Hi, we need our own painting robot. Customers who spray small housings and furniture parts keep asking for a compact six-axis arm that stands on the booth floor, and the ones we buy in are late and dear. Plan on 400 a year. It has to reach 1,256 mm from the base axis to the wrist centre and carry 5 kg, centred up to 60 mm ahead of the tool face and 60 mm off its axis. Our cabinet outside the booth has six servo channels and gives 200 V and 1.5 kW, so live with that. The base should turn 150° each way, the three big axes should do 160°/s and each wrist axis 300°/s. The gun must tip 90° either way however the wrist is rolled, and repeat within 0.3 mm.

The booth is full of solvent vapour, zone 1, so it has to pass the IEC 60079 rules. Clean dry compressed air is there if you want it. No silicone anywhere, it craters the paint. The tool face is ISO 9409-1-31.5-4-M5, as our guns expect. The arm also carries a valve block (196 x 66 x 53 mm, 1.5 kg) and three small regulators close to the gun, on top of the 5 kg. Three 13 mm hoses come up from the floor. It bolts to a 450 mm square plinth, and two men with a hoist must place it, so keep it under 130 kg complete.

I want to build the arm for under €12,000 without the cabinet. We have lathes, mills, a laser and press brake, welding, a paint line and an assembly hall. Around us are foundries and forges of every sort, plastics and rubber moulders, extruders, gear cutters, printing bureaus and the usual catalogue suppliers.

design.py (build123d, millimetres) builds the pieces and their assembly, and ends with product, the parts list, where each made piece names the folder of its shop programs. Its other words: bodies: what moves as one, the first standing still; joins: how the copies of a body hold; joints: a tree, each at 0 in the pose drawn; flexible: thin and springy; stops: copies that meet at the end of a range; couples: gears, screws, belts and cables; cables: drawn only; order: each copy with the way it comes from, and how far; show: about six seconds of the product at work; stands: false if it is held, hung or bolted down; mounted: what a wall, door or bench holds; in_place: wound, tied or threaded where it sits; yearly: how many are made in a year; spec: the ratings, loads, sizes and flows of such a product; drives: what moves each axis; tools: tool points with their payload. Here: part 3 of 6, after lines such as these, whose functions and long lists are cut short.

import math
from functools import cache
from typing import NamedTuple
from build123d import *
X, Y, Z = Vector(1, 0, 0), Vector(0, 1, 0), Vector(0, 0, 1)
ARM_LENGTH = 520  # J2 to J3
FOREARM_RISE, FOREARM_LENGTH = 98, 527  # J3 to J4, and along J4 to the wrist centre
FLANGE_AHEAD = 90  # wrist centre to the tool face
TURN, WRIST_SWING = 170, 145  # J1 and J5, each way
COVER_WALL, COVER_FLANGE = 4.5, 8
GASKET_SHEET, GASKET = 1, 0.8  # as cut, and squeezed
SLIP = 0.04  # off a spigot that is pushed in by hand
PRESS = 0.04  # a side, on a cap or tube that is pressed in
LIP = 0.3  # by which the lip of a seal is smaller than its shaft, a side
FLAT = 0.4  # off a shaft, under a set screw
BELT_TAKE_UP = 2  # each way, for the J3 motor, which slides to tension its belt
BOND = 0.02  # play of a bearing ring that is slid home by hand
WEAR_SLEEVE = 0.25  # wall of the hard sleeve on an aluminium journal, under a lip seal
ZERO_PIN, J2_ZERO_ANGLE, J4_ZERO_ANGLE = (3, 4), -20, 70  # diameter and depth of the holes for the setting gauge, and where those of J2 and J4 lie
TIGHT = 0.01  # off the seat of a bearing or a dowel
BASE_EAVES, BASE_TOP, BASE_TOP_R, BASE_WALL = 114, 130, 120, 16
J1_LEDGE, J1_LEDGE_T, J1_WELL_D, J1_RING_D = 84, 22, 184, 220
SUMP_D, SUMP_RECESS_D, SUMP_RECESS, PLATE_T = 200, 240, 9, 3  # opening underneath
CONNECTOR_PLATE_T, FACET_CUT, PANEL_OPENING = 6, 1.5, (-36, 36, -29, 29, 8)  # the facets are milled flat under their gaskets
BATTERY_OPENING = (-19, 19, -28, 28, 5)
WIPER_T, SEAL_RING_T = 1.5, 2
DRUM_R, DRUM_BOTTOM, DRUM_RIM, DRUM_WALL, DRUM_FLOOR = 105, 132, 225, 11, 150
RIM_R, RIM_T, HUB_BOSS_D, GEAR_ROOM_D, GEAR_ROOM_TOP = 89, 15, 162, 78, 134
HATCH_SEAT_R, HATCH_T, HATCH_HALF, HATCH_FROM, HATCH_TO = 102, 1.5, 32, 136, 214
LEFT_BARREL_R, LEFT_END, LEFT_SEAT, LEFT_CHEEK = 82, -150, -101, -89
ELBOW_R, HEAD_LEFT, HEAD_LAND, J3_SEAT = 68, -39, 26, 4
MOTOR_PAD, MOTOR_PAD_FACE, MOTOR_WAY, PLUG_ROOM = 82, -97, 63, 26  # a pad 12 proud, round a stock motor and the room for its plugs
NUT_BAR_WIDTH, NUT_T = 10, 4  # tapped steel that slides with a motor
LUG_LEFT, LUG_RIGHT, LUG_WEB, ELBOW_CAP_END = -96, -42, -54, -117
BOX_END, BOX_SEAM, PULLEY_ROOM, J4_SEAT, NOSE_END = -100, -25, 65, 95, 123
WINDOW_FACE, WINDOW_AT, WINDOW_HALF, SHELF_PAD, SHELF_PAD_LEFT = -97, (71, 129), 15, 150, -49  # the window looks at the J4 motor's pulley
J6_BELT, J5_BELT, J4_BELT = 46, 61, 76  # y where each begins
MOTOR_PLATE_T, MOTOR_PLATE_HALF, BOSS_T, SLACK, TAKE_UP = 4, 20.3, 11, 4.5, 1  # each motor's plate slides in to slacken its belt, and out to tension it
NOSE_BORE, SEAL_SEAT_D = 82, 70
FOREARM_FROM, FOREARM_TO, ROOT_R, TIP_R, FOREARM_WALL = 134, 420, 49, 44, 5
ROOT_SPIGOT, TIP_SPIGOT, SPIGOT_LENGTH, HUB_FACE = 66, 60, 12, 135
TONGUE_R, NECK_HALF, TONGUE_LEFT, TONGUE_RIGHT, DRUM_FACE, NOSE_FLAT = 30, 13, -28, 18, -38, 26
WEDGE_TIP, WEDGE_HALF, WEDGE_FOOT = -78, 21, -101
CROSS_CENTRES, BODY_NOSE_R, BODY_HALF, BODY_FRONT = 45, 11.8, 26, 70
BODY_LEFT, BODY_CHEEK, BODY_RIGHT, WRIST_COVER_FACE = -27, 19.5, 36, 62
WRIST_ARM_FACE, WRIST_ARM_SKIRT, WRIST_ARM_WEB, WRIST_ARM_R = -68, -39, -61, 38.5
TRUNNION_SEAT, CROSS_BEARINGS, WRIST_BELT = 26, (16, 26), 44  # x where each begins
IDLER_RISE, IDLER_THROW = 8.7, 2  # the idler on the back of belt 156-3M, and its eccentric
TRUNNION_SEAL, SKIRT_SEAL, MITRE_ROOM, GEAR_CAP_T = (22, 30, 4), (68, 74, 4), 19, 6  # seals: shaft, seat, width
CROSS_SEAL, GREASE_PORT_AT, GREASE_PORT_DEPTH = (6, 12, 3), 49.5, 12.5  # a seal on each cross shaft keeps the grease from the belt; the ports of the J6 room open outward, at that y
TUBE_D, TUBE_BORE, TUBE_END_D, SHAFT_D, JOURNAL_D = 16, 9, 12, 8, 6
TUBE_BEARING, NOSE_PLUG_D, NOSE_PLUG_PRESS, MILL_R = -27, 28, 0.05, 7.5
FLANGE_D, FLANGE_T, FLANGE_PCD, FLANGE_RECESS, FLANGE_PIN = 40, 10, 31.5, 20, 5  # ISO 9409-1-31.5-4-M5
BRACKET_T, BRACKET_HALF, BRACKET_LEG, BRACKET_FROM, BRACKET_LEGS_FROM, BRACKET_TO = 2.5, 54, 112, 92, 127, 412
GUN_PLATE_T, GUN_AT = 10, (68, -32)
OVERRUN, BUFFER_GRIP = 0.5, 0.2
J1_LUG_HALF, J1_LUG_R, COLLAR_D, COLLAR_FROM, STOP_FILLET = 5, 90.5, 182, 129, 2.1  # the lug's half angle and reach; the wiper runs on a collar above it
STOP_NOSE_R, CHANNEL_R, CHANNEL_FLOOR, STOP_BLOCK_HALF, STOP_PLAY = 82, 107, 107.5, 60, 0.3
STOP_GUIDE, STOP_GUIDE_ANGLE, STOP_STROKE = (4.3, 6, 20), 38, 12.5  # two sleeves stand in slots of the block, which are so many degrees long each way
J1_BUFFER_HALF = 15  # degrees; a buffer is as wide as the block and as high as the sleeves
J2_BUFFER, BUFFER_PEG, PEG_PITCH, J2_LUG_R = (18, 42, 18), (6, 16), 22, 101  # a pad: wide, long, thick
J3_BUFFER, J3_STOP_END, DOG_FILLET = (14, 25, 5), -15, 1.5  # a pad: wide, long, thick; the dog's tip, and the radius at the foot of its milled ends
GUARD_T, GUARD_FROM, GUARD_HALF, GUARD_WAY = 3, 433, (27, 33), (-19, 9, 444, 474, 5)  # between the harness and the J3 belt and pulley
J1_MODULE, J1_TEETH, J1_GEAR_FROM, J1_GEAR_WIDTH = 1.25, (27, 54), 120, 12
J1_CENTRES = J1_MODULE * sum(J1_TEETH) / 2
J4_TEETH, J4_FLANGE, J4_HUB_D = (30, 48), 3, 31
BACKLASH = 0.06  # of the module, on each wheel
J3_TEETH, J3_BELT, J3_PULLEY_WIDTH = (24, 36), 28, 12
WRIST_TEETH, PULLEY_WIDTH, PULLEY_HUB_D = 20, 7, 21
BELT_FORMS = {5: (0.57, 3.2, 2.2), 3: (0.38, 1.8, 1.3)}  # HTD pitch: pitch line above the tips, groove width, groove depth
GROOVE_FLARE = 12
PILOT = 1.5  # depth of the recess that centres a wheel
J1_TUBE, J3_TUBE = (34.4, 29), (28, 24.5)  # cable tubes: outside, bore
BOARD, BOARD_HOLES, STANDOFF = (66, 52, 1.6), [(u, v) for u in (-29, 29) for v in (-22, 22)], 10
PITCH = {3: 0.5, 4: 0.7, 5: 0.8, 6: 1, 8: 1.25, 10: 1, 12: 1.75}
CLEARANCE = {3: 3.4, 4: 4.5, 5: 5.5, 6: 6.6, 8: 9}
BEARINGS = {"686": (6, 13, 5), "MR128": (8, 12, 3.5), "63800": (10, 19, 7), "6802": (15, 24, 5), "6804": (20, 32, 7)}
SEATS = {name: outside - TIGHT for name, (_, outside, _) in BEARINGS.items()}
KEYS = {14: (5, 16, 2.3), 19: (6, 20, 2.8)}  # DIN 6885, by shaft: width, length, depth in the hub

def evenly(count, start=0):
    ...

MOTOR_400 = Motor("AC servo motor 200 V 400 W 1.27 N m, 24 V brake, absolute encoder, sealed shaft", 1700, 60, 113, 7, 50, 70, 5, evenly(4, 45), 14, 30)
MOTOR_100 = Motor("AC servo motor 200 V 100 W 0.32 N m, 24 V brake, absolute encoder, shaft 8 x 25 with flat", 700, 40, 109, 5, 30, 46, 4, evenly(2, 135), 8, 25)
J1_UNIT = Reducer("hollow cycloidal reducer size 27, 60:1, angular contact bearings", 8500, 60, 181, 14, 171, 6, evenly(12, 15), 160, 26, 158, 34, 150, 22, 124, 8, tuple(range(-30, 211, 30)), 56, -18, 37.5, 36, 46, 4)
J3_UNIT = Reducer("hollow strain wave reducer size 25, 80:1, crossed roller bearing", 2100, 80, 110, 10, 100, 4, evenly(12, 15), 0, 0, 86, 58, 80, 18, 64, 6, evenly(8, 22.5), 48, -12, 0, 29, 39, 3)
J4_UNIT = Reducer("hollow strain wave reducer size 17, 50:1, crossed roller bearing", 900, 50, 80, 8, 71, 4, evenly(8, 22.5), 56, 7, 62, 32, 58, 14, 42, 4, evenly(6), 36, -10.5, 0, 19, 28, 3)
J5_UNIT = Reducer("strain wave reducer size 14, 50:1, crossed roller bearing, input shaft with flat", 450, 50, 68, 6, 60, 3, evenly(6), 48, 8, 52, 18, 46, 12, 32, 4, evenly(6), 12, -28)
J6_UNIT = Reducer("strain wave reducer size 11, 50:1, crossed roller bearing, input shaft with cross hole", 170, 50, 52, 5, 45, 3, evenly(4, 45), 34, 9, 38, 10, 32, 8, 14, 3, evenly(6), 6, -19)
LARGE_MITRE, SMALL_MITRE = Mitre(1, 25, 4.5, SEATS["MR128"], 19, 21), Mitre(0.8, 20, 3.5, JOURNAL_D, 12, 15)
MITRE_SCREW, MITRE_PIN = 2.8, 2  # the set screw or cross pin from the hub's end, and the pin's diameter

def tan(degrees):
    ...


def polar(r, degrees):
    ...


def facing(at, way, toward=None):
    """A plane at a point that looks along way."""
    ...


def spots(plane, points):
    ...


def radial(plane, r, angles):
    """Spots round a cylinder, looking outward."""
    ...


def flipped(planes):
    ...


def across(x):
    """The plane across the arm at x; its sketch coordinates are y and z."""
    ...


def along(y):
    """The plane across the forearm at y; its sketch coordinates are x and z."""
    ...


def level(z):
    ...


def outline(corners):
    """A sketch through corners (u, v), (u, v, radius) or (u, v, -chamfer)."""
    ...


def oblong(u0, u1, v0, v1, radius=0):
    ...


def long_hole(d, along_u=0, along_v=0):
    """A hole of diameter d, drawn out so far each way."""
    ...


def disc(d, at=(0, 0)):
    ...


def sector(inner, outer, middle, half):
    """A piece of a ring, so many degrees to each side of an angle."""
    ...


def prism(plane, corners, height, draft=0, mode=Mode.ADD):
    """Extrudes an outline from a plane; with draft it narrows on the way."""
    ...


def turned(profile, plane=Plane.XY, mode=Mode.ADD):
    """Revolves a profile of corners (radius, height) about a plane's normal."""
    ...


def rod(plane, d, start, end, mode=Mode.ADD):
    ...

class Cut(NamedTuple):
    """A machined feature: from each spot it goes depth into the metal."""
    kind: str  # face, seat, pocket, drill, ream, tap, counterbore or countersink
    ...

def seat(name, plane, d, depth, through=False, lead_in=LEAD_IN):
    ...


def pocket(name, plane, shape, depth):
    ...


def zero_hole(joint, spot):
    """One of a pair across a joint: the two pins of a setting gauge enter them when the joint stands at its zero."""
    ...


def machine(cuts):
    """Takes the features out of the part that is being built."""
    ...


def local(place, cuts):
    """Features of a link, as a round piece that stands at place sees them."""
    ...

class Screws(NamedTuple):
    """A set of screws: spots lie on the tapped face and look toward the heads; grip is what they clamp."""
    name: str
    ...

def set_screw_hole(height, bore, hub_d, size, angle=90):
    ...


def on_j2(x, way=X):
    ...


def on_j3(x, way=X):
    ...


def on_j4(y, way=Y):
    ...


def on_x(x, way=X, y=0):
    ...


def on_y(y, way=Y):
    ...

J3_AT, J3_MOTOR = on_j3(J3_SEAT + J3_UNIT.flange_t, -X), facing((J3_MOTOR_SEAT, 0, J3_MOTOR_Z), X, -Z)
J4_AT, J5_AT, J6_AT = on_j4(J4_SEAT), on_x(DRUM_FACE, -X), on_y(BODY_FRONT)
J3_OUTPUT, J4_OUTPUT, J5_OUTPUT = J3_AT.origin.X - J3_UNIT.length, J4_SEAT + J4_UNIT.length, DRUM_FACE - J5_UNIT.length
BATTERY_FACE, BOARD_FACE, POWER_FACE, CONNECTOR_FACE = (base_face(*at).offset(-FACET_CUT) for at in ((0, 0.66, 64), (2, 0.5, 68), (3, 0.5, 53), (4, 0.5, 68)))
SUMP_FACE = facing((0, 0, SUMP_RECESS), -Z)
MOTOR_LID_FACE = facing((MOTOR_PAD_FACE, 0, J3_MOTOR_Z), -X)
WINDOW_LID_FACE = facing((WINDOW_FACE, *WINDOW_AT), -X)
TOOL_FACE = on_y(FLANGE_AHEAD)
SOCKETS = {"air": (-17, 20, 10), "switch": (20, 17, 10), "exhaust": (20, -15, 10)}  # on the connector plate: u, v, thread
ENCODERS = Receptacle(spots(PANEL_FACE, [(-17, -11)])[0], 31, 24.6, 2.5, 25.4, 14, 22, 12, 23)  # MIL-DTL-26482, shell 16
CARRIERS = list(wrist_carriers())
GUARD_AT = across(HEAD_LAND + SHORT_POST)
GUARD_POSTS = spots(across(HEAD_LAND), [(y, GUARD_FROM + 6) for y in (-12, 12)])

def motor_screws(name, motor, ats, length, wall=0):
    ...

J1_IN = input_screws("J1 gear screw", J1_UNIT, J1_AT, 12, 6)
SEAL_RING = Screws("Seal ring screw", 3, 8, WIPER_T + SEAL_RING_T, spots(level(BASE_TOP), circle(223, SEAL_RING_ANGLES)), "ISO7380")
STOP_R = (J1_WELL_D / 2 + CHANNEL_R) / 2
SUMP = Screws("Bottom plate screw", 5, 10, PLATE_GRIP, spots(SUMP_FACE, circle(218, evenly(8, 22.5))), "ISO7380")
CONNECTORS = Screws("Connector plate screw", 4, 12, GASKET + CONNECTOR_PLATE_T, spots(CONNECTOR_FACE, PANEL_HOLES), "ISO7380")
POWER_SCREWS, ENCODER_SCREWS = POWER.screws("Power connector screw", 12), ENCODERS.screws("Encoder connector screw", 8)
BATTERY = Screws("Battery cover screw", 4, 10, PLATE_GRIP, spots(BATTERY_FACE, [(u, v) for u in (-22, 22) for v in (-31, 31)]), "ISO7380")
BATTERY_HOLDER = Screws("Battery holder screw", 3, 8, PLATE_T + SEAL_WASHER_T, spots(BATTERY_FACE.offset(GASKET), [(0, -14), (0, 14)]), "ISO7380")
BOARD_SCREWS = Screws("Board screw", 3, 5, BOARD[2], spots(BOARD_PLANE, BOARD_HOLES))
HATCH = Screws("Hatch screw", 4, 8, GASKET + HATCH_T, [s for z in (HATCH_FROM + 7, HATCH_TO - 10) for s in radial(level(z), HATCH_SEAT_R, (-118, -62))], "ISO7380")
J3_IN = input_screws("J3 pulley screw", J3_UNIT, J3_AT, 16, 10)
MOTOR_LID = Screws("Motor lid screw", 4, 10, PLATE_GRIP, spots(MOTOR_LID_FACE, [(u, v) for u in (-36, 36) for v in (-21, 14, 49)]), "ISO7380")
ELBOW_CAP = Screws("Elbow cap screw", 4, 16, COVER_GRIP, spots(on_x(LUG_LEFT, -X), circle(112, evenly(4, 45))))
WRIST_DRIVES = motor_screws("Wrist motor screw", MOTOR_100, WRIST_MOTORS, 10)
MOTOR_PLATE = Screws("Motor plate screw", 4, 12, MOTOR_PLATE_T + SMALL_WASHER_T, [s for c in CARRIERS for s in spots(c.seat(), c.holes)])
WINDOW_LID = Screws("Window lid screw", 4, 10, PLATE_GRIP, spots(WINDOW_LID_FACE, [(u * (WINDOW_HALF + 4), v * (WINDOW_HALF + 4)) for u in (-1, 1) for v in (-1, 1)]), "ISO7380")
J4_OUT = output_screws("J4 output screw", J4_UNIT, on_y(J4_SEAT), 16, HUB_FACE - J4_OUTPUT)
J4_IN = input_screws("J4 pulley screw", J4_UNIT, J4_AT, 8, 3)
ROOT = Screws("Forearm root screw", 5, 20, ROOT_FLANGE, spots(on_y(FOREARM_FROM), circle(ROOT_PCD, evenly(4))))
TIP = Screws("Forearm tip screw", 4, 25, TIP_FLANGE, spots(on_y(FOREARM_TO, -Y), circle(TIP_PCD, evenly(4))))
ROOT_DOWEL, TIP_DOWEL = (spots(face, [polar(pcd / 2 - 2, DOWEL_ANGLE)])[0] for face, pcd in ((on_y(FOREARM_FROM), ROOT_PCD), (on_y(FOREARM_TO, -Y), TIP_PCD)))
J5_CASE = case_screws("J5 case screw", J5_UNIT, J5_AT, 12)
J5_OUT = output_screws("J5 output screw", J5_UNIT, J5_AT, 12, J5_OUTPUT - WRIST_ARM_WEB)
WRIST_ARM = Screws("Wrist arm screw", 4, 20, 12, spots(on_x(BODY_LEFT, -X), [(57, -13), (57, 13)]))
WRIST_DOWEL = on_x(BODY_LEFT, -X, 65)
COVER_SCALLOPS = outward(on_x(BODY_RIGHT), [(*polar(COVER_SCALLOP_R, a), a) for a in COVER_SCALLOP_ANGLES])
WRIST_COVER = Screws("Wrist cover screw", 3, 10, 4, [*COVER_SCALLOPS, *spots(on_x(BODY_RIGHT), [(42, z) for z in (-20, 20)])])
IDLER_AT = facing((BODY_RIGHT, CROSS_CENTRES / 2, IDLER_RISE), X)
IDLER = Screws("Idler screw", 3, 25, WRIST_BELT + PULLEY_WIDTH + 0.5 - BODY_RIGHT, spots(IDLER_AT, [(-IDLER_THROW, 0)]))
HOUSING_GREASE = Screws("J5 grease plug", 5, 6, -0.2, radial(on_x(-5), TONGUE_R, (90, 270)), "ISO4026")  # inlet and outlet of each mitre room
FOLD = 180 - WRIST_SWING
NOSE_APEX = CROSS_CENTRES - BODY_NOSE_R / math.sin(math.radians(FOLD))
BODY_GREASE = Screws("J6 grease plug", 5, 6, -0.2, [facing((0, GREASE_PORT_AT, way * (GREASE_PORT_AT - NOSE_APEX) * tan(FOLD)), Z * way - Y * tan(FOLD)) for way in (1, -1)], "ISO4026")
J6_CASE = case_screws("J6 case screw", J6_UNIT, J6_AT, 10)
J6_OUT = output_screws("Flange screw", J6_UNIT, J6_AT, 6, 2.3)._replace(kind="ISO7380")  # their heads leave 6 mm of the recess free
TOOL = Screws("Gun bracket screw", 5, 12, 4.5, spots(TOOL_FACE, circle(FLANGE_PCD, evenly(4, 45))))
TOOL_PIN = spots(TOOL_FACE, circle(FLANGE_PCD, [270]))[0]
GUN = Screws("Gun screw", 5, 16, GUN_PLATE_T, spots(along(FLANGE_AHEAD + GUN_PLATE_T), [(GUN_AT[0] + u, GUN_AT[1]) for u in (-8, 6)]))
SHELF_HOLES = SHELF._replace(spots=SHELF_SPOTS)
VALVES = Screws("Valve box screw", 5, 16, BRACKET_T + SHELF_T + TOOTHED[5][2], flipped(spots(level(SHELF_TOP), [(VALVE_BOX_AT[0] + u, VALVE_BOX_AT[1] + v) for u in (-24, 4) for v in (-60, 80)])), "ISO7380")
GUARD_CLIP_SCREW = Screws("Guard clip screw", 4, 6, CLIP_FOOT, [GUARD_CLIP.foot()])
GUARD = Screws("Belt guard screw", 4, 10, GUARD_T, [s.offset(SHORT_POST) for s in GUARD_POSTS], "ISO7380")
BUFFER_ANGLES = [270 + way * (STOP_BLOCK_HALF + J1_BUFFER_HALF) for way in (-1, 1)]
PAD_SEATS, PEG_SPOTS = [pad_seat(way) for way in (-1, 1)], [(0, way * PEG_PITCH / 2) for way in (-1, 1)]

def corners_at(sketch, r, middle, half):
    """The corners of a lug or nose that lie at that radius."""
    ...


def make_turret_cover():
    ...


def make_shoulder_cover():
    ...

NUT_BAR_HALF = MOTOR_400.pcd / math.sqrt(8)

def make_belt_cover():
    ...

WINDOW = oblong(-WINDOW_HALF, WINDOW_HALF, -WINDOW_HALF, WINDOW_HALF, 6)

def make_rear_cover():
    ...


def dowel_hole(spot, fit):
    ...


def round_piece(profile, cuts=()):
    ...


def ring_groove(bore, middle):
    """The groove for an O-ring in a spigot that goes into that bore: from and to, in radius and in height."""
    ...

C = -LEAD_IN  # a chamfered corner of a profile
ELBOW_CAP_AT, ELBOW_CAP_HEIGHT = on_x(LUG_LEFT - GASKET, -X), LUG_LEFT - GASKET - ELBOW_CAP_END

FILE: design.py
ELBOW_CAP_PROFILE = [(0, 15), (49, 15, 3), (49, 0), (ELBOW_R - 1, 0, C), (ELBOW_R - 1, 10, 12), (ELBOW_R - 10, ELBOW_CAP_HEIGHT, 6), (0, ELBOW_CAP_HEIGHT)]
ELBOW_CAP_CUTS = local(ELBOW_CAP_AT, [ELBOW_CAP.sinks(ELBOW_CAP_HEIGHT - COVER_FLANGE), ELBOW_CAP.holes(0)])


@cache
def make_elbow_cap():
    return round_piece(ELBOW_CAP_PROFILE, ELBOW_CAP_CUTS)


HUB_AT, NOSE_SEAL = on_y(J4_OUTPUT), (SEAL_SEAT_D, NOSE_BORE, 7)
HUB_WEB_T, HUB_SHOULDER, HUB_JOURNAL_R = HUB_FACE - J4_OUTPUT, FOREARM_FROM - J4_OUTPUT, SEAL_SEAT_D / 2 - WEAR_SLEEVE
HUB_PROFILE = [
    (10, 0), (J4_UNIT.out_d / 2, 0), (J4_UNIT.out_d / 2, -2, C), (32, -2), (32, -13), (HUB_JOURNAL_R, -13, -1), (HUB_JOURNAL_R, -3), (ROOT_R, -3, C), (ROOT_R, HUB_SHOULDER, C),
    ((ROOT_SPIGOT - SLIP) / 2, HUB_SHOULDER), ((ROOT_SPIGOT - SLIP) / 2, HUB_SHOULDER + SPIGOT_LENGTH, -1), (26, HUB_SHOULDER + SPIGOT_LENGTH, C), (26, HUB_WEB_T),
    (SEATS["6802"] / 2, HUB_WEB_T, C), (SEATS["6802"] / 2, HUB_WEB_T - BEARINGS["6802"][2]), (10, HUB_WEB_T - BEARINGS["6802"][2])]
HUB_GROOVE = ring_groove(ROOT_SPIGOT, HUB_SHOULDER + SPIGOT_LENGTH / 2)
HUB_CUTS = local(HUB_AT, [J4_OUT.holes(0), ROOT.taps(HUB_SHOULDER + 3), dowel_hole(ROOT_DOWEL, -TIGHT), zero_hole("J4", radial(on_y(FOREARM_FROM - 5), ROOT_R, [J4_ZERO_ANGLE])[0])])


def make_forearm_hub():
    with BuildPart() as piece:
        turned(HUB_PROFILE)
        turned(oblong(*HUB_GROOVE), mode=Mode.SUBTRACT)
        machine(HUB_CUTS)
    return piece.part


FLANGE_AT = TOOL_FACE.offset(-FLANGE_T)
FLANGE_PROFILE = [(0, -2), (3 - SLIP / 2, -2, C), (3 - SLIP / 2, 0), (FLANGE_D / 2, 0, C), (FLANGE_D / 2, FLANGE_T, C), (FLANGE_RECESS / 2, FLANGE_T, C), (FLANGE_RECESS / 2, J6_OUT.grip), (0, J6_OUT.grip)]
FLANGE_CUTS = local(FLANGE_AT, [J6_OUT.holes(0), TOOL.taps(FLANGE_T), Cut("ream", "Pin hole", [TOOL_PIN], FLANGE_PIN - TIGHT, FLANGE_T, True), zero_hole("J6", facing((0, FLANGE_AHEAD - FLANGE_T / 2, -FLANGE_D / 2), -Z))])


def make_tool_flange():
    return round_piece(FLANGE_PROFILE, FLANGE_CUTS)


NOSE_PLUG_AT, NOSE_PLUG_LENGTH, NOSE_PLUG_SEAT = on_y(NOSE_FLAT, -Y), NOSE_FLAT - CROSS_BEARINGS[0], BEARINGS["686"][1] + BOND
NOSE_PLUG = [(0, 0), ((NOSE_PLUG_D + NOSE_PLUG_PRESS) / 2, 0, C), ((NOSE_PLUG_D + NOSE_PLUG_PRESS) / 2, NOSE_PLUG_LENGTH, C), (NOSE_PLUG_SEAT / 2, NOSE_PLUG_LENGTH, C), (NOSE_PLUG_SEAT / 2, NOSE_PLUG_LENGTH - 5), (5, NOSE_PLUG_LENGTH - 5), (5, 3.5), (0, 3.5)]


def make_nose_plug():
    return round_piece(NOSE_PLUG)


WRIST_CAP_D, WRIST_CAP_T, WRIST_CAP_HEIGHT = 48, 2.5, 4
WRIST_CAP_AT = on_x(WRIST_ARM_FACE + WRIST_CAP_T, -X)
WRIST_CAP = [(0, 0), (WRIST_CAP_D / 2 + PRESS, 0, C), (WRIST_CAP_D / 2 + PRESS, WRIST_CAP_T), (WRIST_CAP_D / 2 - 3, WRIST_CAP_HEIGHT), (0, WRIST_CAP_HEIGHT)]
JACKING_PLUG = Screws("Jacking thread plug", 4, WRIST_CAP_HEIGHT, 0, [WRIST_CAP_AT.offset(WRIST_CAP_HEIGHT)], "ISO4026")  # a longer screw in its place pushes the cap out
WRIST_CAP_CUTS = local(WRIST_CAP_AT, [JACKING_PLUG.taps(WRIST_CAP_HEIGHT)])


def make_wrist_cap():
    return round_piece(WRIST_CAP, WRIST_CAP_CUTS)


BARB = 0.3


def cable_tube(sizes, wall, length):
    """Guards the harness from a hollow input shaft; pressed in up to its collar, and a barb catches behind the wall."""
    r, bore, held = sizes[0] / 2, sizes[1] / 2, wall + 0.2
    return [(bore, -length, 1), (r - 0.2, -length, C), (r - 0.2, -held - 3), (r + BARB, -held - 0.5), (r + BARB, -held), (r + PRESS, -held), (r + PRESS, 0), (r + 3, 0), (r + 3, 3, C), (bore, 3, 2)]


J1_TUBE_PROFILE, J3_TUBE_PROFILE = cable_tube(J1_TUBE, DRUM_FLOOR - GEAR_ROOM_TOP, 94), cable_tube(J3_TUBE, J3_OUTPUT - LUG_WEB, 97)  # each ends past all that spins


def make_j1_cable_tube():
    return round_piece(J1_TUBE_PROFILE)


def make_j3_cable_tube():
    return round_piece(J3_TUBE_PROFILE)


def stepped_shaft(steps, bore=0):
    """The profile of a shaft from steps (diameter, up to), starting at z = 0."""
    profile, start = [(bore / 2, 0)], 0
    for d, end in steps:
        ramp = abs(d / 2 - profile[-1][0]) < 0.3
        profile += [(d / 2, start + ramp), (d / 2, end)]
        start = end
    profile[1], profile[-1] = (*profile[1], C), (*profile[-1], C)
    return [*profile, (bore / 2, start)]


def toe(mitre):
    """Where a mitre gear's bore begins, from the apex."""
    return round(mitre.module * mitre.teeth / 2 - 0.75 * mitre.face + 0.6 * mitre.module, 1)


# The drive shaft runs in a ball bearing at each end of the tube, in the bores of its pulley and its gear, and in a third in the nose; it would whirl only above 6,000 rpm
SHAFT_FROM, SHAFT_BEARING_ROOM, FRONT_SHAFT_BEARING = J6_BELT, BEARINGS["MR128"][2] + 0.5, -toe(LARGE_MITRE) - 0.5
TUBE_FROM = J5_BELT + SHAFT_BEARING_ROOM
TUBE_FRONT = FOREARM_LENGTH + TUBE_BEARING - TUBE_FROM
DRIVE_TUBE = stepped_shaft([  # it floats in its rear bearing, as the forearm grows with heat
    (TUBE_END_D - BOND, J5_BELT + 2 * PULLEY_WIDTH - TUBE_FROM), (14.8, HUB_FACE - 7 - TUBE_FROM), (15 - BOND, HUB_FACE + 1 - TUBE_FROM), (TUBE_D, TUBE_FRONT), (15, TUBE_FRONT + 6),
    (TUBE_END_D - BOND, FOREARM_LENGTH + FRONT_SHAFT_BEARING - SHAFT_BEARING_ROOM - TUBE_FROM)], TUBE_BORE)
DRIVE_SHAFT = stepped_shaft([(SHAFT_D - BOND, FOREARM_LENGTH + 4 - SHAFT_FROM), (JOURNAL_D, FOREARM_LENGTH + CROSS_BEARINGS[0] + 5 - SHAFT_FROM)])
CROSS_FROM = toe(SMALL_MITRE)
CROSS_SHAFT = stepped_shaft([(JOURNAL_D, CROSS_BEARINGS[0] + 5 - CROSS_FROM), (SHAFT_D, CROSS_BEARINGS[1] - CROSS_FROM), (JOURNAL_D, WRIST_BELT + 2 * PULLEY_WIDTH - 1 - CROSS_FROM)])


def under_screw(d, middle):
    return d, middle - 2.5, middle + 2.5


# Flats for the set screws, on +y: the shaft's diameter there, from, to
DRIVE_TUBE_FLATS = [under_screw(TUBE_END_D, J5_BELT + 1.5 * PULLEY_WIDTH - TUBE_FROM), under_screw(TUBE_END_D, FOREARM_LENGTH - LARGE_MITRE.mounting + MITRE_SCREW - TUBE_FROM)]
DRIVE_SHAFT_FLATS = [under_screw(SHAFT_D, 1.5 * PULLEY_WIDTH)]
CROSS_SHAFT_FLATS = [(JOURNAL_D, WRIST_BELT - PULLEY_WIDTH + 1 - CROSS_FROM, CROSS_SHAFT[-1][1])]


def pin_hole(height, d):
    """For the cross pin that drives a small mitre gear and sets its mesh."""
    return Cut("drill", "Cross pin", radial(level(height), d / 2, [90]), MITRE_PIN, d, True)


PIN_FROM_APEX = SMALL_MITRE.mounting - MITRE_SCREW
DRIVE_SHAFT_PIN, CROSS_SHAFT_PIN = pin_hole(FOREARM_LENGTH + PIN_FROM_APEX - SHAFT_FROM, JOURNAL_D), pin_hole(PIN_FROM_APEX - CROSS_FROM, JOURNAL_D)


def flat(d, start, end):
    prism(level(start), oblong(-d / 2, d / 2, d / 2 - FLAT, d / 2 + 1), end - start, mode=Mode.SUBTRACT)


def shaft(profile, flats, *cuts):
    with BuildPart() as piece:
        turned(profile)
        for sizes in flats:
            flat(*sizes)
        machine(cuts)
    return piece.part


def make_drive_tube():
    return shaft(DRIVE_TUBE, DRIVE_TUBE_FLATS)


def make_drive_shaft():
    return shaft(DRIVE_SHAFT, DRIVE_SHAFT_FLATS, DRIVE_SHAFT_PIN)


def make_cross_shaft():
    return shaft(CROSS_SHAFT, CROSS_SHAFT_FLATS, CROSS_SHAFT_PIN)


ECCENTRIC_FOOT = (12, WRIST_BELT - BODY_RIGHT)
ECCENTRIC = stepped_shaft([ECCENTRIC_FOOT, (BEARINGS["63800"][0] - BOND - TIGHT, IDLER.grip)])
ECCENTRIC_CUTS = [*local(IDLER_AT, [IDLER.holes(0)]), Cut("drill", "Tommy hole", radial(level(ECCENTRIC_FOOT[1] / 2), ECCENTRIC_FOOT[0] / 2, [60]), 2.5, 3)]


def make_idler_eccentric():
    """Turned about its screw with a tommy bar, it presses the idler into the wrist belt."""
    return round_piece(ECCENTRIC, ECCENTRIC_CUTS)


# ---------------------------------------------------------------- end stops

STOP_BLOCK_AT, STOP_BLOCK_T, STOP_NOSE_HALF = level(CHANNEL_FLOOR), STOP_GUIDE[2] - STOP_PLAY, 180 - TURN - OVERRUN - J1_LUG_HALF
J1_BUFFER_AT = [facing((*polar(STOP_R, a), CHANNEL_FLOOR + STOP_GUIDE[2] / 2), Vector(polar(1, a - 90 * way)), Vector(polar(1, a))).offset(STOP_PLAY / 2) for a, way in zip(BUFFER_ANGLES, (-1, 1))]
J1_BUFFER_WIDTH, J1_BUFFER_LENGTH = CHANNEL_R - J1_WELL_D / 2, 2 * STOP_R * tan(J1_BUFFER_HALF) + STOP_PLAY  # it is squeezed a little, and so keeps the block in the middle


def stop_block_sketch():
    with BuildSketch() as block:
        add(sector(J1_WELL_D / 2, CHANNEL_R - STOP_PLAY, 270, STOP_BLOCK_HALF))
        add(sector(STOP_NOSE_R, STOP_R, 270, STOP_NOSE_HALF))
        fillet(corners_at(block, STOP_NOSE_R, 270, STOP_NOSE_HALF) + corners_at(block, J1_WELL_D / 2, 270, STOP_NOSE_HALF), STOP_FILLET)
    return block.face()


def guide_slot(angle):
    with BuildSketch() as slot:
        SlotArc(Edge.make_three_point_arc(*(polar(STOP_R, angle + way * STOP_STROKE) for way in (-1, 0, 1))), STOP_GUIDE[1] + 2 * STOP_PLAY)
    return slot.face()


STOP_BLOCK_CUTS = [pocket("Guide slot", level(STOP_BLOCK_T), guide_slot(270 + way * STOP_GUIDE_ANGLE), STOP_BLOCK_T) for way in (-1, 1)]
PEG_HOLES = Cut("drill", "Pegs", flipped(spots(Plane.XY, PEG_SPOTS)), BUFFER_PEG[0] - BUFFER_GRIP, J2_BUFFER[2], True)


def make_stop_block():
    return plate(stop_block_sketch(), STOP_BLOCK_T, STOP_BLOCK_CUTS)


@cache
def make_j1_buffer():
    half, end = J1_BUFFER_WIDTH / 2, J1_BUFFER_LENGTH / 2
    with BuildPart() as piece:
        prism(along(STOP_GUIDE[2] / 2), [(u, way * (end + u * tan(J1_BUFFER_HALF))) for u, way in ((-half, -1), (half, -1), (half, 1), (-half, 1))], STOP_GUIDE[2])
    return piece.part


@cache
def make_j2_buffer():
    width, length, thickness = J2_BUFFER
    return plate(outline(oblong(-width / 2, width / 2, -length / 2, length / 2)), thickness, [PEG_HOLES])


@cache
def make_j3_buffer():
    width, length, thickness = J3_BUFFER
    return plate(outline(oblong(-width / 2, width / 2, -length / 2, length / 2)), thickness)


# ---------------------------------------------------------------- gears and pulleys

def flank(module, teeth):
    """Radius, and half the angle of the tooth there, from root to tip: a 20 degree involute."""
    pitch = module * teeth / 2
    base = pitch * math.cos(math.radians(20))

    def involute(r):
        angle = math.acos(min(base / r, 1))
        return math.tan(angle) - angle
    return [(r, math.degrees((math.pi / 2 - BACKLASH) / teeth + involute(pitch) - involute(r))) for r in (pitch + module * k for k in (-1.25, -0.6, 0, 0.5, 1))]


def gear_sketch(module, teeth):
    side, edges = flank(module, teeth), []
    (root, foot), (tip, land), step = side[0], side[-1], 360 / teeth
    for a in evenly(teeth):
        edges += [Edge.make_spline([Vector(polar(r, a - half)) for r, half in side]), Edge.make_three_point_arc(*(polar(tip, a + k * land) for k in (-1, 0, 1))),
                  Edge.make_spline([Vector(polar(r, a + half)) for r, half in side[::-1]]), Edge.make_three_point_arc(*(polar(root, a + b) for b in (foot, step / 2, step - foot)))]
    return Face(Wire(edges))


class Wheel(NamedTuple):
    """A gear or pulley: the turned blank, its teeth from z = start to end, its holes, and its keyway."""
    blank: list
    pitch: float  # module, or the belt's pitch
    teeth: int
    start: float
    end: float
    cuts: list
    keyed: float = 0  # the bore, if it has a keyway


def hub_blank(bore, tip_r, width, hub_d, length):
    return [(bore / 2, 0, C), (tip_r, 0), (tip_r, width), (hub_d / 2, width, 0.8), (hub_d / 2, length, C), (bore / 2, length, C)]


def ring_blank(unit, tip_r, width, flange=0):
    """Centred by a recess on a reducer's hollow input."""
    rim = [(tip_r + 2.5, 0), (tip_r + 2.5, flange), (tip_r, flange)] if flange else [(tip_r, 0)]
    return [(unit.hollow / 2, PILOT), (unit.in_d / 2, PILOT), (unit.in_d / 2, 0, C), *rim, (tip_r, width), (unit.hollow / 2, width, C)]


def ring_holes(at, screws, width):
    return local(at, [screws.sinks(width - PILOT - screws.grip), screws.holes(0)])


def gear_tip(module, teeth):
    return module * (teeth / 2 + 1)


def pulley_tip(pitch, teeth):
    return round(pitch * teeth / (2 * math.pi) - BELT_FORMS[pitch][0], 2)


def toward(at, other):
    """The same plane, with its x pointing at the other's axis."""
    way = other.origin - at.origin
    return Plane(at.origin, way - at.z_dir * way.dot(at.z_dir), at.z_dir)


J1_GEAR_AT, J1_PINION_AT = level(J1_GEAR_FROM), facing((0, -J1_CENTRES, J1_GEAR_FROM + 1), Z)
J1_GEAR_AT, J4_PULLEY_AT = toward(J1_GEAR_AT, J1_PINION_AT), on_j4(J4_SEAT + J4_UNIT.in_from + PILOT, -Y)

J3_PULLEY_AT, J3_FLANGE = on_j3(J3_AT.origin.X - J3_UNIT.in_from - PILOT), 3.5
J1_GEAR = Wheel(ring_blank(J1_UNIT, gear_tip(J1_MODULE, J1_TEETH[1]), J1_GEAR_WIDTH), J1_MODULE, J1_TEETH[1], 0, J1_GEAR_WIDTH, ring_holes(J1_GEAR_AT, J1_IN, J1_GEAR_WIDTH))
J1_PINION = Wheel(hub_blank(14, gear_tip(J1_MODULE, J1_TEETH[0]), 10, 26, 22), J1_MODULE, J1_TEETH[0], 0, 10, [set_screw_hole(16, 14, 26, 4)], 14)
J4_PULLEY = Wheel(ring_blank(J4_UNIT, pulley_tip(3, J4_TEETH[1]), J4_FLANGE + PULLEY_WIDTH, J4_FLANGE), 3, J4_TEETH[1], J4_FLANGE, J4_FLANGE + PULLEY_WIDTH, ring_holes(J4_PULLEY_AT, J4_IN, J4_FLANGE + PULLEY_WIDTH))
J3_PULLEY = Wheel(ring_blank(J3_UNIT, pulley_tip(5, J3_TEETH[1]), J3_FLANGE + J3_PULLEY_WIDTH, J3_FLANGE), 5, J3_TEETH[1], J3_FLANGE, J3_FLANGE + J3_PULLEY_WIDTH, ring_holes(J3_PULLEY_AT, J3_IN, J3_FLANGE + J3_PULLEY_WIDTH))


def hub_pulley(pitch, teeth, width, bore, hub_d, screw, keyed=0):
    """The hub, under the teeth, is also the belt's flange."""
    tip, hub = pulley_tip(pitch, teeth), PULLEY_WIDTH
    blank = [(bore / 2, 0, C), (hub_d / 2, 0, C), (hub_d / 2, hub), (tip, hub), (tip, hub + width), (bore / 2, hub + width, C)]
    return Wheel(blank, pitch, teeth, hub, hub + width, [set_screw_hole(hub / 2, bore, hub_d, screw)], keyed)


J4_MOTOR_PULLEY = hub_pulley(3, J4_TEETH[0], PULLEY_WIDTH, MOTOR_100.shaft_d, J4_HUB_D, 4)
J3_MOTOR_PULLEY = hub_pulley(5, J3_TEETH[0], J3_PULLEY_WIDTH, 14, 41, 4, 14)
SHAFT_PULLEY, TUBE_PULLEY, WRIST_PULLEY = (hub_pulley(3, WRIST_TEETH, PULLEY_WIDTH, bore, PULLEY_HUB_D, 3) for bore in (SHAFT_D, SEATS["MR128"], JOURNAL_D))


def keyway(bore):
    width, _, depth = KEYS[bore]
    return oblong(0, bore / 2 + depth, -width / 2, width / 2)


def pulley_groove(wheel):
    """One groove of a pulley, on +x."""
    _, width, depth = BELT_FORMS[wheel.pitch]
    tip = pulley_tip(wheel.pitch, wheel.teeth)
    apex = tip - depth + width / 2 - width / 2 / math.sin(math.radians(GROOVE_FLARE))
    half = (tip + 1 - apex) * tan(GROOVE_FLARE)
    return outline([(apex, 0, width / 2), (tip + 1, -half), (tip + 1, half)])


def gear(wheel):
    with BuildPart() as piece:
        extrude(level(wheel.start) * gear_sketch(wheel.pitch, wheel.teeth), wheel.end - wheel.start, dir=Z)
        rod(Plane.XY, wheel.pitch * (wheel.teeth - 2.6), 0, 50)
        turned([(r + 0.1 * (r == gear_tip(wheel.pitch, wheel.teeth)), *rest) for r, *rest in wheel.blank], mode=Mode.INTERSECT)
        machine(wheel.cuts)
        if wheel.keyed:
            prism(Plane.XY, keyway(wheel.keyed), 50, mode=Mode.SUBTRACT)
    return piece.part


def pulley(wheel):
    gap = Solid.extrude(level(wheel.start) * pulley_groove(wheel), (0, 0, wheel.end))
    with BuildPart() as piece:
        turned(wheel.blank)
        with PolarLocations(0, wheel.teeth):
            add(gap, mode=Mode.SUBTRACT)
        machine(wheel.cuts)
        if wheel.keyed:
            prism(Plane.XY, keyway(wheel.keyed), 50, mode=Mode.SUBTRACT)
    return piece.part


def make_j1_gear():
    return gear(J1_GEAR)


def make_j1_pinion():
    return gear(J1_PINION)


def make_j4_pulley():
    return pulley(J4_PULLEY)


def make_j4_motor_pulley():
    return pulley(J4_MOTOR_PULLEY)


def make_j3_pulley():
    return pulley(J3_PULLEY)


def make_j3_motor_pulley():
    return pulley(J3_MOTOR_PULLEY)


@cache
def make_shaft_pulley():
    return pulley(SHAFT_PULLEY)


def make_tube_pulley():
    return pulley(TUBE_PULLEY)


@cache
def make_wrist_pulley():
    return pulley(WRIST_PULLEY)


# ---------------------------------------------------------------- wrist, milled from the solid; sketches are in y and z

BLOCK_FROM = FOREARM_TO - FOREARM_LENGTH
BLOCK = [(BLOCK_FROM - SPIGOT_LENGTH, -TIP_R - 1), (WEDGE_FOOT, -TIP_R - 1), (WEDGE_TIP, -WEDGE_HALF), (WEDGE_TIP, WEDGE_HALF), (WEDGE_FOOT, TIP_R + 1), (BLOCK_FROM - SPIGOT_LENGTH, TIP_R + 1)]
WRIST_SPIGOT = [(0, BLOCK_FROM - SPIGOT_LENGTH), ((TIP_SPIGOT - SLIP) / 2, BLOCK_FROM - SPIGOT_LENGTH, -1), ((TIP_SPIGOT - SLIP) / 2, BLOCK_FROM), (TIP_R, BLOCK_FROM), (TIP_R, WEDGE_TIP), (0, WEDGE_TIP)]
WRIST_GROOVE = ring_groove(TIP_SPIGOT, BLOCK_FROM - SPIGOT_LENGTH / 2)
TRUNNION = [(TRUNNION_SEAL[0] - 2 * WEAR_SLEEVE, TRUNNION_SEAT), (BEARINGS["6804"][0], BODY_RIGHT)]  # diameter, up to x


def tongue_sketch():
    """A round head on a neck thin enough for the wrist to fold back beside it."""
    with BuildSketch() as tongue:
        Circle(TONGUE_R)
        add(outline([(WEDGE_TIP - 1, -WEDGE_HALF), (WEDGE_TIP, -WEDGE_HALF), (WEDGE_TIP, -NECK_HALF, MILL_R), (0, -NECK_HALF), (0, NECK_HALF), (WEDGE_TIP, NECK_HALF, MILL_R), (WEDGE_TIP, WEDGE_HALF), (WEDGE_TIP - 1, WEDGE_HALF)]))
        fillet(tongue.vertices().filter_by(lambda v: abs(math.hypot(v.X, v.Y) - TONGUE_R) < 0.01 and v.X < -1), MILL_R)
        add(outline(oblong(NOSE_FLAT, 2 * TONGUE_R, -TONGUE_R, TONGUE_R)), mode=Mode.SUBTRACT)
    return tongue.face()


def grease_ways(plugs, depth):
    return Cut("drill", "Grease ways", plugs.spots, plugs.size - PITCH[plugs.size], depth, True)


def cross_seal_cuts(y):
    """The seat of a cross shaft's seal, and the shaft's hole in the wall behind it."""
    face, (_, d, width) = on_x(BODY_RIGHT, X, y), CROSS_SEAL
    return seat("Cross shaft seal seat", face, d, width, lead_in=0.3), Cut("drill", "Cross shaft", [face], 10, width + 3, True)


WRIST_HOUSING_CUTS = [
    seat("J5 pilot", J5_AT, J5_UNIT.pilot_d, J5_UNIT.pilot_length + 0.5),
    seat("Gear room", on_x(DRUM_FACE + J5_UNIT.pilot_length + 0.5, -X), NOSE_PLUG_D, CROSS_BEARINGS[0] - 1 - DRUM_FACE - J5_UNIT.pilot_length, lead_in=0),
    seat("Cross shaft bearings", on_x(CROSS_BEARINGS[0] - 0.5, -X), BEARINGS["686"][1] + BOND, CROSS_BEARINGS[1] + 5.5 - CROSS_BEARINGS[0]),
    *cross_seal_cuts(0),
    J5_CASE.taps(),
    seat("Nose plug seat", on_y(NOSE_FLAT), NOSE_PLUG_D, NOSE_PLUG_LENGTH),
    seat("Gear way", on_y(CROSS_BEARINGS[0]), NOSE_PLUG_D - 0.75, CROSS_BEARINGS[0] - TUBE_BEARING - 5.5, lead_in=0),
    seat("Tube bearing seat", on_y(TUBE_BEARING + 5.5), BEARINGS["6802"][1] + BOND, 5.5),
    Cut("drill", "Tube way", [on_y(BLOCK_FROM - SPIGOT_LENGTH, -Y)], 19, TUBE_BEARING - BLOCK_FROM + SPIGOT_LENGTH + 1, True),
    seat("Hollow", on_y(BLOCK_FROM - SPIGOT_LENGTH, -Y), 40, SPIGOT_LENGTH + 14, lead_in=0),
    *local(Plane((0, FOREARM_LENGTH, 0)), [TIP.taps(), dowel_hole(TIP_DOWEL, -TIGHT)]),
    grease_ways(HOUSING_GREASE, TONGUE_R + 1 - NOSE_PLUG_D / 2), HOUSING_GREASE.taps(), zero_hole("J5", facing(((DRUM_FACE + TONGUE_LEFT) / 2, 0, -J5_UNIT.flange_d / 2), -Z))]


@cache
def make_wrist_housing():
    with BuildPart() as piece:
        turned(WRIST_SPIGOT, on_y(0))
        turned(oblong(*WRIST_GROOVE), on_y(0), Mode.SUBTRACT)
        prism(across(-TIP_R), BLOCK, 2 * TIP_R, mode=Mode.INTERSECT)
        extrude(across(TONGUE_LEFT) * tongue_sketch(), TONGUE_RIGHT - TONGUE_LEFT, dir=X)
        rod(on_x(0), J5_UNIT.flange_d, DRUM_FACE, TONGUE_LEFT)
        for d, end in TRUNNION:
            rod(on_x(0), d, TONGUE_RIGHT, end)
        machine(WRIST_HOUSING_CUTS)
    return piece.part


BODY_SHOULDER = NOSE_APEX + BODY_HALF / tan(FOLD)
BODY_WEDGE = [(NOSE_APEX, 0, BODY_NOSE_R), (BODY_SHOULDER, -BODY_HALF), (BODY_FRONT, -BODY_HALF), (BODY_FRONT, BODY_HALF), (BODY_SHOULDER, BODY_HALF)]
BODY_CHEEK_OUTLINE = [(-BODY_HALF, -BODY_HALF, BODY_HALF), (BODY_FRONT, -BODY_HALF), (BODY_FRONT, BODY_HALF), (-BODY_HALF, BODY_HALF, BODY_HALF)]
WRIST_BODY_CUTS = [
    seat("Gear room", on_x(BODY_LEFT, -X, CROSS_CENTRES), MITRE_ROOM, CROSS_BEARINGS[0] - 0.5 - BODY_LEFT, lead_in=0),
    seat("Cross shaft bearings", on_x(CROSS_BEARINGS[0] - 0.5, -X, CROSS_CENTRES), BEARINGS["686"][1] + BOND, CROSS_BEARINGS[1] + 5.5 - CROSS_BEARINGS[0]),
    WRIST_ARM.taps(), Cut("ream", "Dowel", [WRIST_DOWEL], 4 - TIGHT, 5.5),
    seat("Trunnion seal seat", on_x(BODY_CHEEK, -X), *TRUNNION_SEAL[1:]),
    seat("Trunnion bearing seat", on_x(BODY_RIGHT), SEATS["6804"], BODY_RIGHT - TRUNNION_SEAT),
    seat("Trunnion way", on_x(TRUNNION_SEAT), 28, TRUNNION_SEAT - BODY_CHEEK + 0.5, True, 0),
    *cross_seal_cuts(CROSS_CENTRES), WRIST_COVER.taps(), IDLER.taps(), BODY_GREASE.taps(GREASE_PORT_DEPTH),
    seat("J6 pilot", J6_AT, J6_UNIT.pilot_d, J6_UNIT.pilot_length + 0.5),
    seat("Gear way", on_y(BODY_FRONT - J6_UNIT.pilot_length - 0.5), MITRE_ROOM - 0.5, 14, lead_in=0), J6_CASE.taps(), zero_hole("J6", facing((0, BODY_FRONT - 4, -BODY_HALF), -Z))]


@cache
def make_wrist_body():
    with BuildPart() as piece:
        prism(across(BODY_LEFT), BODY_WEDGE, BODY_CHEEK - BODY_LEFT)
        prism(across(BODY_CHEEK), BODY_CHEEK_OUTLINE, BODY_RIGHT - BODY_CHEEK)
        machine(WRIST_BODY_CUTS)
    return piece.part


SKIRT_BORE = J5_UNIT.flange_d + 3
LEG_FROM = WRIST_ARM_R + 0.5
LEG_HALF = (LEG_FROM - NOSE_APEX) * tan(FOLD)
WRIST_ARM_LEG = [(LEG_FROM, -LEG_HALF), *BODY_WEDGE[1:], (LEG_FROM, LEG_HALF)]


def wrist_arm_sketch():
    with BuildSketch() as arm:
        Circle(WRIST_ARM_R)
        add(outline(oblong(0, BODY_FRONT, -BODY_HALF, BODY_HALF)))
        fillet(arm.vertices().filter_by(lambda v: abs(abs(v.Y) - BODY_HALF) < 0.01 and v.X < WRIST_ARM_R), 20)
    return arm.face()


WRIST_ARM_CUTS = [
    seat("Skirt", on_x(WRIST_ARM_SKIRT), SKIRT_BORE, WRIST_ARM_SKIRT - J5_OUTPUT - 1.5, lead_in=0),
    seat("Skirt seal seat", on_x(WRIST_ARM_SKIRT), *SKIRT_SEAL[1:], lead_in=0.3),
    seat("J5 output pilot", on_x(J5_OUTPUT + 1.5), J5_UNIT.out_d, 1.5),
    Cut("ream", "Dowel", flipped([WRIST_DOWEL]), 4 + TIGHT, 5.5),
    seat("Cap seat", on_x(WRIST_ARM_FACE, -X), WRIST_CAP_D, WRIST_CAP_T),
    seat("Screw room", on_x(WRIST_ARM_FACE + WRIST_CAP_T, -X), 42, WRIST_ARM_WEB - WRIST_ARM_FACE - WRIST_CAP_T, lead_in=0),
    J5_OUT.holes(0), WRIST_ARM.sinks(BODY_LEFT - WRIST_ARM.grip - WRIST_ARM_FACE), WRIST_ARM.holes(0), zero_hole("J5", facing((WRIST_ARM_WEB + 1, 0, -WRIST_ARM_R), -Z))]


@cache
def make_wrist_arm():
    with BuildPart() as piece:
        extrude(across(WRIST_ARM_FACE) * wrist_arm_sketch(), WRIST_ARM_SKIRT - WRIST_ARM_FACE, dir=X)
        chamfer(piece.faces().sort_by(Axis.X)[0].edges(), 3)
        prism(across(WRIST_ARM_SKIRT), WRIST_ARM_LEG, BODY_LEFT - WRIST_ARM_SKIRT)
        machine(WRIST_ARM_CUTS)
    return piece.part


def belt_room_sketch():
    """Round both pulleys and the idler's swing."""
    with BuildSketch() as room:
        add(outline(oblong(-13, CROSS_CENTRES + 13, -13, 13, 13)))
        add(disc(BEARINGS["63800"][1] + 2 * IDLER_THROW + 2, (CROSS_CENTRES / 2 - IDLER_THROW, IDLER_RISE)))
    return room.face()


WRIST_COVER_OUTLINE, BELT_ROOM = oblong(-BODY_HALF, BODY_FRONT, -BODY_HALF, BODY_HALF, BODY_HALF), belt_room_sketch()
WRIST_COVER_RIM = BODY_RIGHT + GASKET
WRIST_COVER_CUTS = [
    pocket("Belt room", on_x(WRIST_COVER_RIM, -X), Rot(180, 0, 0) * BELT_ROOM, WRIST_COVER_FACE - WRIST_COVER_RIM - 3),
    Cut("pocket", "Scallops", [s.offset(WRIST_COVER_FACE - BODY_RIGHT) for s in COVER_SCALLOPS], 0, WRIST_COVER_FACE - BODY_RIGHT - WRIST_COVER.grip, shape=outline(oblong(-3.5, 12, -3.5, 3.5, 3.5))),
    WRIST_COVER._replace(spots=WRIST_COVER.spots[2:]).sinks(WRIST_COVER_FACE - BODY_RIGHT - WRIST_COVER.grip), WRIST_COVER.holes(0)]


def make_wrist_cover():
    with BuildPart() as piece:
        prism(across(WRIST_COVER_RIM), WRIST_COVER_OUTLINE, WRIST_COVER_FACE - WRIST_COVER_RIM)
        chamfer(piece.faces().sort_by(Axis.X)[-1].edges(), 3)
        machine(WRIST_COVER_CUTS)
    return piece.part


GUN_PLATE = [(-22, -22, 20), (-22, 22, 20), (24, 22, 20), (42, -14, 12), (82, -24, 4), (82, -44, 4), (73, -55, 4), (60, -55, 4), (30, -22, 12)]  # x, z
GUN_BRACKET_CUTS = [
    TOOL.sinks(GUN_PLATE_T - TOOL.grip), TOOL.holes(0), Cut("ream", "Pin hole", [TOOL_PIN.offset(GUN_PLATE_T)], FLANGE_PIN + TIGHT, GUN_PLATE_T, True),
    Cut("drill", GUN.name + "s", flipped(GUN.spots), CLEARANCE[5], GUN_PLATE_T, True)]


def make_gun_bracket():
    with BuildPart() as piece:
        prism(along(FLANGE_AHEAD), GUN_PLATE, -GUN_PLATE_T)
        rod(TOOL_FACE, FLANGE_RECESS - SLIP, -2.5, 0)
        machine(GUN_BRACKET_CUTS)
    return piece.part


# ---------------------------------------------------------------- plates and gaskets

def plate(shape, thickness, cuts=(), window=None):
    with BuildPart() as piece:
        extrude(shape, thickness, dir=Z)
        if window:
            extrude(window, thickness, dir=Z, mode=Mode.SUBTRACT)
        machine(cuts)
    return piece.part


class Lid(NamedTuple):
    """A flat lid on a gasket: where it lies, its outline, the opening under it, its screws."""
    face: Plane
    shape: Face
    opening: Face
    screws: Screws

    def holes(self):
        return local(self.face.offset(GASKET), [self.screws.holes()])

    def gasket(self):
        return plate(self.shape, GASKET_SHEET, local(self.face, [self.screws.holes()]), self.opening)


BOTTOM = Lid(SUMP_FACE, disc(SUMP_RECESS_D - 4), disc(SUMP_D), SUMP)
PANEL = Lid(CONNECTOR_FACE, outline(oblong(-46, 46, -41, 41, 5)), outline(oblong(*PANEL_OPENING)), CONNECTORS)  # the board's lid has the same outline, holes and gasket
BATTERY_LID = Lid(BATTERY_FACE, outline(oblong(-28, 28, -37, 37, 4)), outline(oblong(*BATTERY_OPENING)), BATTERY)
ARM_LID = Lid(MOTOR_LID_FACE, outline(oblong(-41, 41, -41, 41 + PLUG_ROOM, 18)), outline(oblong(-31, 31, -31 - BELT_TAKE_UP, 31 + PLUG_ROOM, 10)), MOTOR_LID)
ELBOW_LID = Lid(WINDOW_LID_FACE, outline(oblong(-WINDOW_HALF - 9, WINDOW_HALF + 9, -WINDOW_HALF - 9, WINDOW_HALF + 9, 6)), outline(WINDOW), WINDOW_LID)
WRIST_LID = Lid(on_x(BODY_RIGHT), outline(WRIST_COVER_OUTLINE), BELT_ROOM, WRIST_COVER)
STANDOFF_D = 4.2
STANDOFF_HOLES = local(BOARD_FACE.offset(GASKET), [Cut("ream", "Standoffs", flipped([s.offset(-STANDOFF) for s in BOARD_SCREWS.spots]), STANDOFF_D, PLATE_T, True)])
PANEL_TAPS = [Cut("tap", name.capitalize(), spots(level(CONNECTOR_PLATE_T), [(u, v)]), d, CONNECTOR_PLATE_T, True) for name, (u, v, d) in SOCKETS.items()]
ENCODER_CUTS = local(CONNECTOR_FACE.offset(GASKET), [Cut("drill", "Encoder connector", [ENCODERS.at], ENCODERS.hole, CONNECTOR_PLATE_T, True), ENCODER_SCREWS.taps(CONNECTOR_PLATE_T)])


def make_bottom_plate():
    return plate(BOTTOM.shape, PLATE_T, BOTTOM.holes())


def make_board_lid():
    return plate(PANEL.shape, PLATE_T, PANEL.holes() + STANDOFF_HOLES)


def make_connector_plate():
    return plate(PANEL.shape, CONNECTOR_PLATE_T, PANEL.holes() + PANEL_TAPS + ENCODER_CUTS)


def make_battery_cover():
    return plate(BATTERY_LID.shape, PLATE_T, BATTERY_LID.holes() + local(BATTERY_FACE.offset(GASKET), [BATTERY_HOLDER.holes()]))


def make_motor_lid():
    return plate(ARM_LID.shape, PLATE_T, ARM_LID.holes())


def make_window_lid():
    return plate(ELBOW_LID.shape, PLATE_T, ELBOW_LID.holes())


NUT_BAR_TAPS = Cut("tap", "Motor screws", spots(level(NUT_T), [(-NUT_BAR_HALF, 0), (NUT_BAR_HALF, 0)]), MOTOR_400.screw, NUT_T, True)
NUT_BAR = long_hole(NUT_BAR_WIDTH, NUT_BAR_HALF)


def make_nut_bar():
    """Takes two screws of the J3 motor behind their slots."""
    return plate(NUT_BAR, NUT_T, [NUT_BAR_TAPS])


def motor_plate_sketch(carrier):
    """The motor's pilot sits in it, and two slots lie along the way in which it slides."""
    way = Vector(carrier.slack)
    with BuildSketch() as sketch:
        add(outline(carrier.corners))
        add(disc(MOTOR_100.pilot_d + 0.3, (carrier.motor.origin.X, carrier.motor.origin.Z)), mode=Mode.SUBTRACT)
        for hole in carrier.holes:
            SlotArc(Edge.make_line(Vector(hole) - way * SLACK, Vector(hole) + way * TAKE_UP), CLEARANCE[MOTOR_PLATE.size], mode=Mode.SUBTRACT)
    return sketch.face()


def motor_plate_taps(carrier):
    return local(carrier.seat(), [motor_screws("Motor screw", MOTOR_100, [carrier.motor], WRIST_DRIVES.length).taps(MOTOR_PLATE_T)])[0]


def motor_plate(carrier):
    """One wrist motor is screwed to it on the bench, and the two go in and come out together."""
    return plate(motor_plate_sketch(carrier), MOTOR_PLATE_T, [motor_plate_taps(carrier)])


def make_j4_motor_plate():
    return motor_plate(CARRIERS[0])


def make_j5_motor_plate():
    return motor_plate(CARRIERS[1])


def make_j6_motor_plate():
    return motor_plate(CARRIERS[2])


GUARD_TAP = local(GUARD_AT, [GUARD_CLIP_SCREW.taps(GUARD_T)])[0]


def belt_guard_sketch():
    """The harness comes up through the oblong hole, and goes down through the round one into the J3 cable tube."""
    foot, head = GUARD_HALF
    with BuildSketch() as guard:
        add(outline([(-foot, GUARD_FROM, 6), (foot, GUARD_FROM, 6), (head, ARM_LENGTH + head, head - 2), (-head, ARM_LENGTH + head, head - 2)]))
        add(outline(oblong(*GUARD_WAY)), mode=Mode.SUBTRACT)
        add(disc(J3_TUBE[0] + 1, (0, ARM_LENGTH)), mode=Mode.SUBTRACT)
        with Locations([(s.origin.Y, s.origin.Z) for s in GUARD_POSTS]):
            Circle(CLEARANCE[GUARD.size] / 2, mode=Mode.SUBTRACT)
    return guard.face()


def make_belt_guard():
    """Keeps the harness off the J3 belt and pulley, and carries its clip."""
    return plate(belt_guard_sketch(), GUARD_T, [GUARD_TAP])


def make_bottom_gasket():
    return BOTTOM.gasket()


def make_connector_gasket():
    return PANEL.gasket()


def make_battery_gasket():
    return BATTERY_LID.gasket()


def make_motor_lid_gasket():
    return ARM_LID.gasket()


def make_window_gasket():
    return ELBOW_LID.gasket()


def make_wrist_gasket():
    return WRIST_LID.gasket()


def rim_gasket(cover, at):
    """A gasket with the outline of a cover's rim."""
    rim = max((f for f in cover.faces().filter_by(GeomType.PLANE) if abs(at.to_local_coords(f.center()).Z - GASKET) < 0.01 and abs(f.normal_at().dot(at.z_dir)) > 0.99), key=lambda f: f.area)
    with BuildPart() as piece:
        extrude(Pos(Z=-GASKET) * at.to_local_coords(rim), GASKET_SHEET, dir=Z)
    return piece.part


def make_turret_gasket():
    return rim_gasket(make_turret_cover(), level(DRUM_RIM))


def make_shoulder_gasket():
    return rim_gasket(make_shoulder_cover(), on_j2(LEFT_END, -X))


def make_belt_cover_gasket():
    return rim_gasket(make_belt_cover(), on_j3(HEAD_LAND))


def make_rear_gasket():
    return rim_gasket(make_rear_cover(), along(BOX_SEAM))


def make_elbow_gasket():
    return rim_gasket(make_elbow_cap(), level(-GASKET))


def make_wiper():
    """Its lip rubs on the turret's collar."""
    return plate(disc(2 * BASE_TOP_R - 5), WIPER_T, local(level(BASE_TOP), [SEAL_RING.holes()]), disc(COLLAR_D - 2 * LIP))


def make_seal_ring():
    return plate(disc(2 * BASE_TOP_R - 8), SEAL_RING_T, local(level(BASE_TOP + WIPER_T), [SEAL_RING.holes()]), disc(2 * DRUM_R + 3))


def hatch_shell(r, thickness):
    with BuildPart() as piece:
        revolve(Plane(Vector(), Vector(polar(1, -90 - HATCH_HALF)), Vector(polar(1, 180 - HATCH_HALF))) * outline(oblong(r, r + thickness, HATCH_FROM, HATCH_TO)), Axis.Z, 2 * HATCH_HALF)
        machine([HATCH.holes()])
    return piece.part


def make_hatch():
    return hatch_shell(HATCH_SEAT_R + GASKET, HATCH_T)


def make_hatch_gasket():
    return hatch_shell(HATCH_SEAT_R, GASKET_SHEET)


BRACKET_BEND_R, BRACKET_TONGUE = 2.5, 30

def make_valve_bracket():
    """A channel over the forearm, held by a tongue on the elbow."""
    half, top, r = BRACKET_HALF, SHELF_PAD + BRACKET_T, BRACKET_BEND_R
    inner = half - BRACKET_T
    with BuildPart() as piece:
        prism(along(BRACKET_TO), [(half, BRACKET_LEG), (half, top, r + BRACKET_T), (-half, top, r + BRACKET_T), (-half, BRACKET_LEG), (-inner, BRACKET_LEG), (-inner, SHELF_PAD, r), (inner, SHELF_PAD, r), (inner, BRACKET_LEG)], BRACKET_TO - BRACKET_LEGS_FROM)
        prism(level(SHELF_PAD), [(-BRACKET_TONGUE, BRACKET_FROM, 4), (BRACKET_TONGUE, BRACKET_FROM, 4), (BRACKET_TONGUE, BRACKET_LEGS_FROM), (-BRACKET_TONGUE, BRACKET_LEGS_FROM)], BRACKET_T)
        machine([SHELF_HOLES.holes(), VALVES.holes()])
    return piece.part


SHELF_AT = level(SHELF_PAD + BRACKET_T)
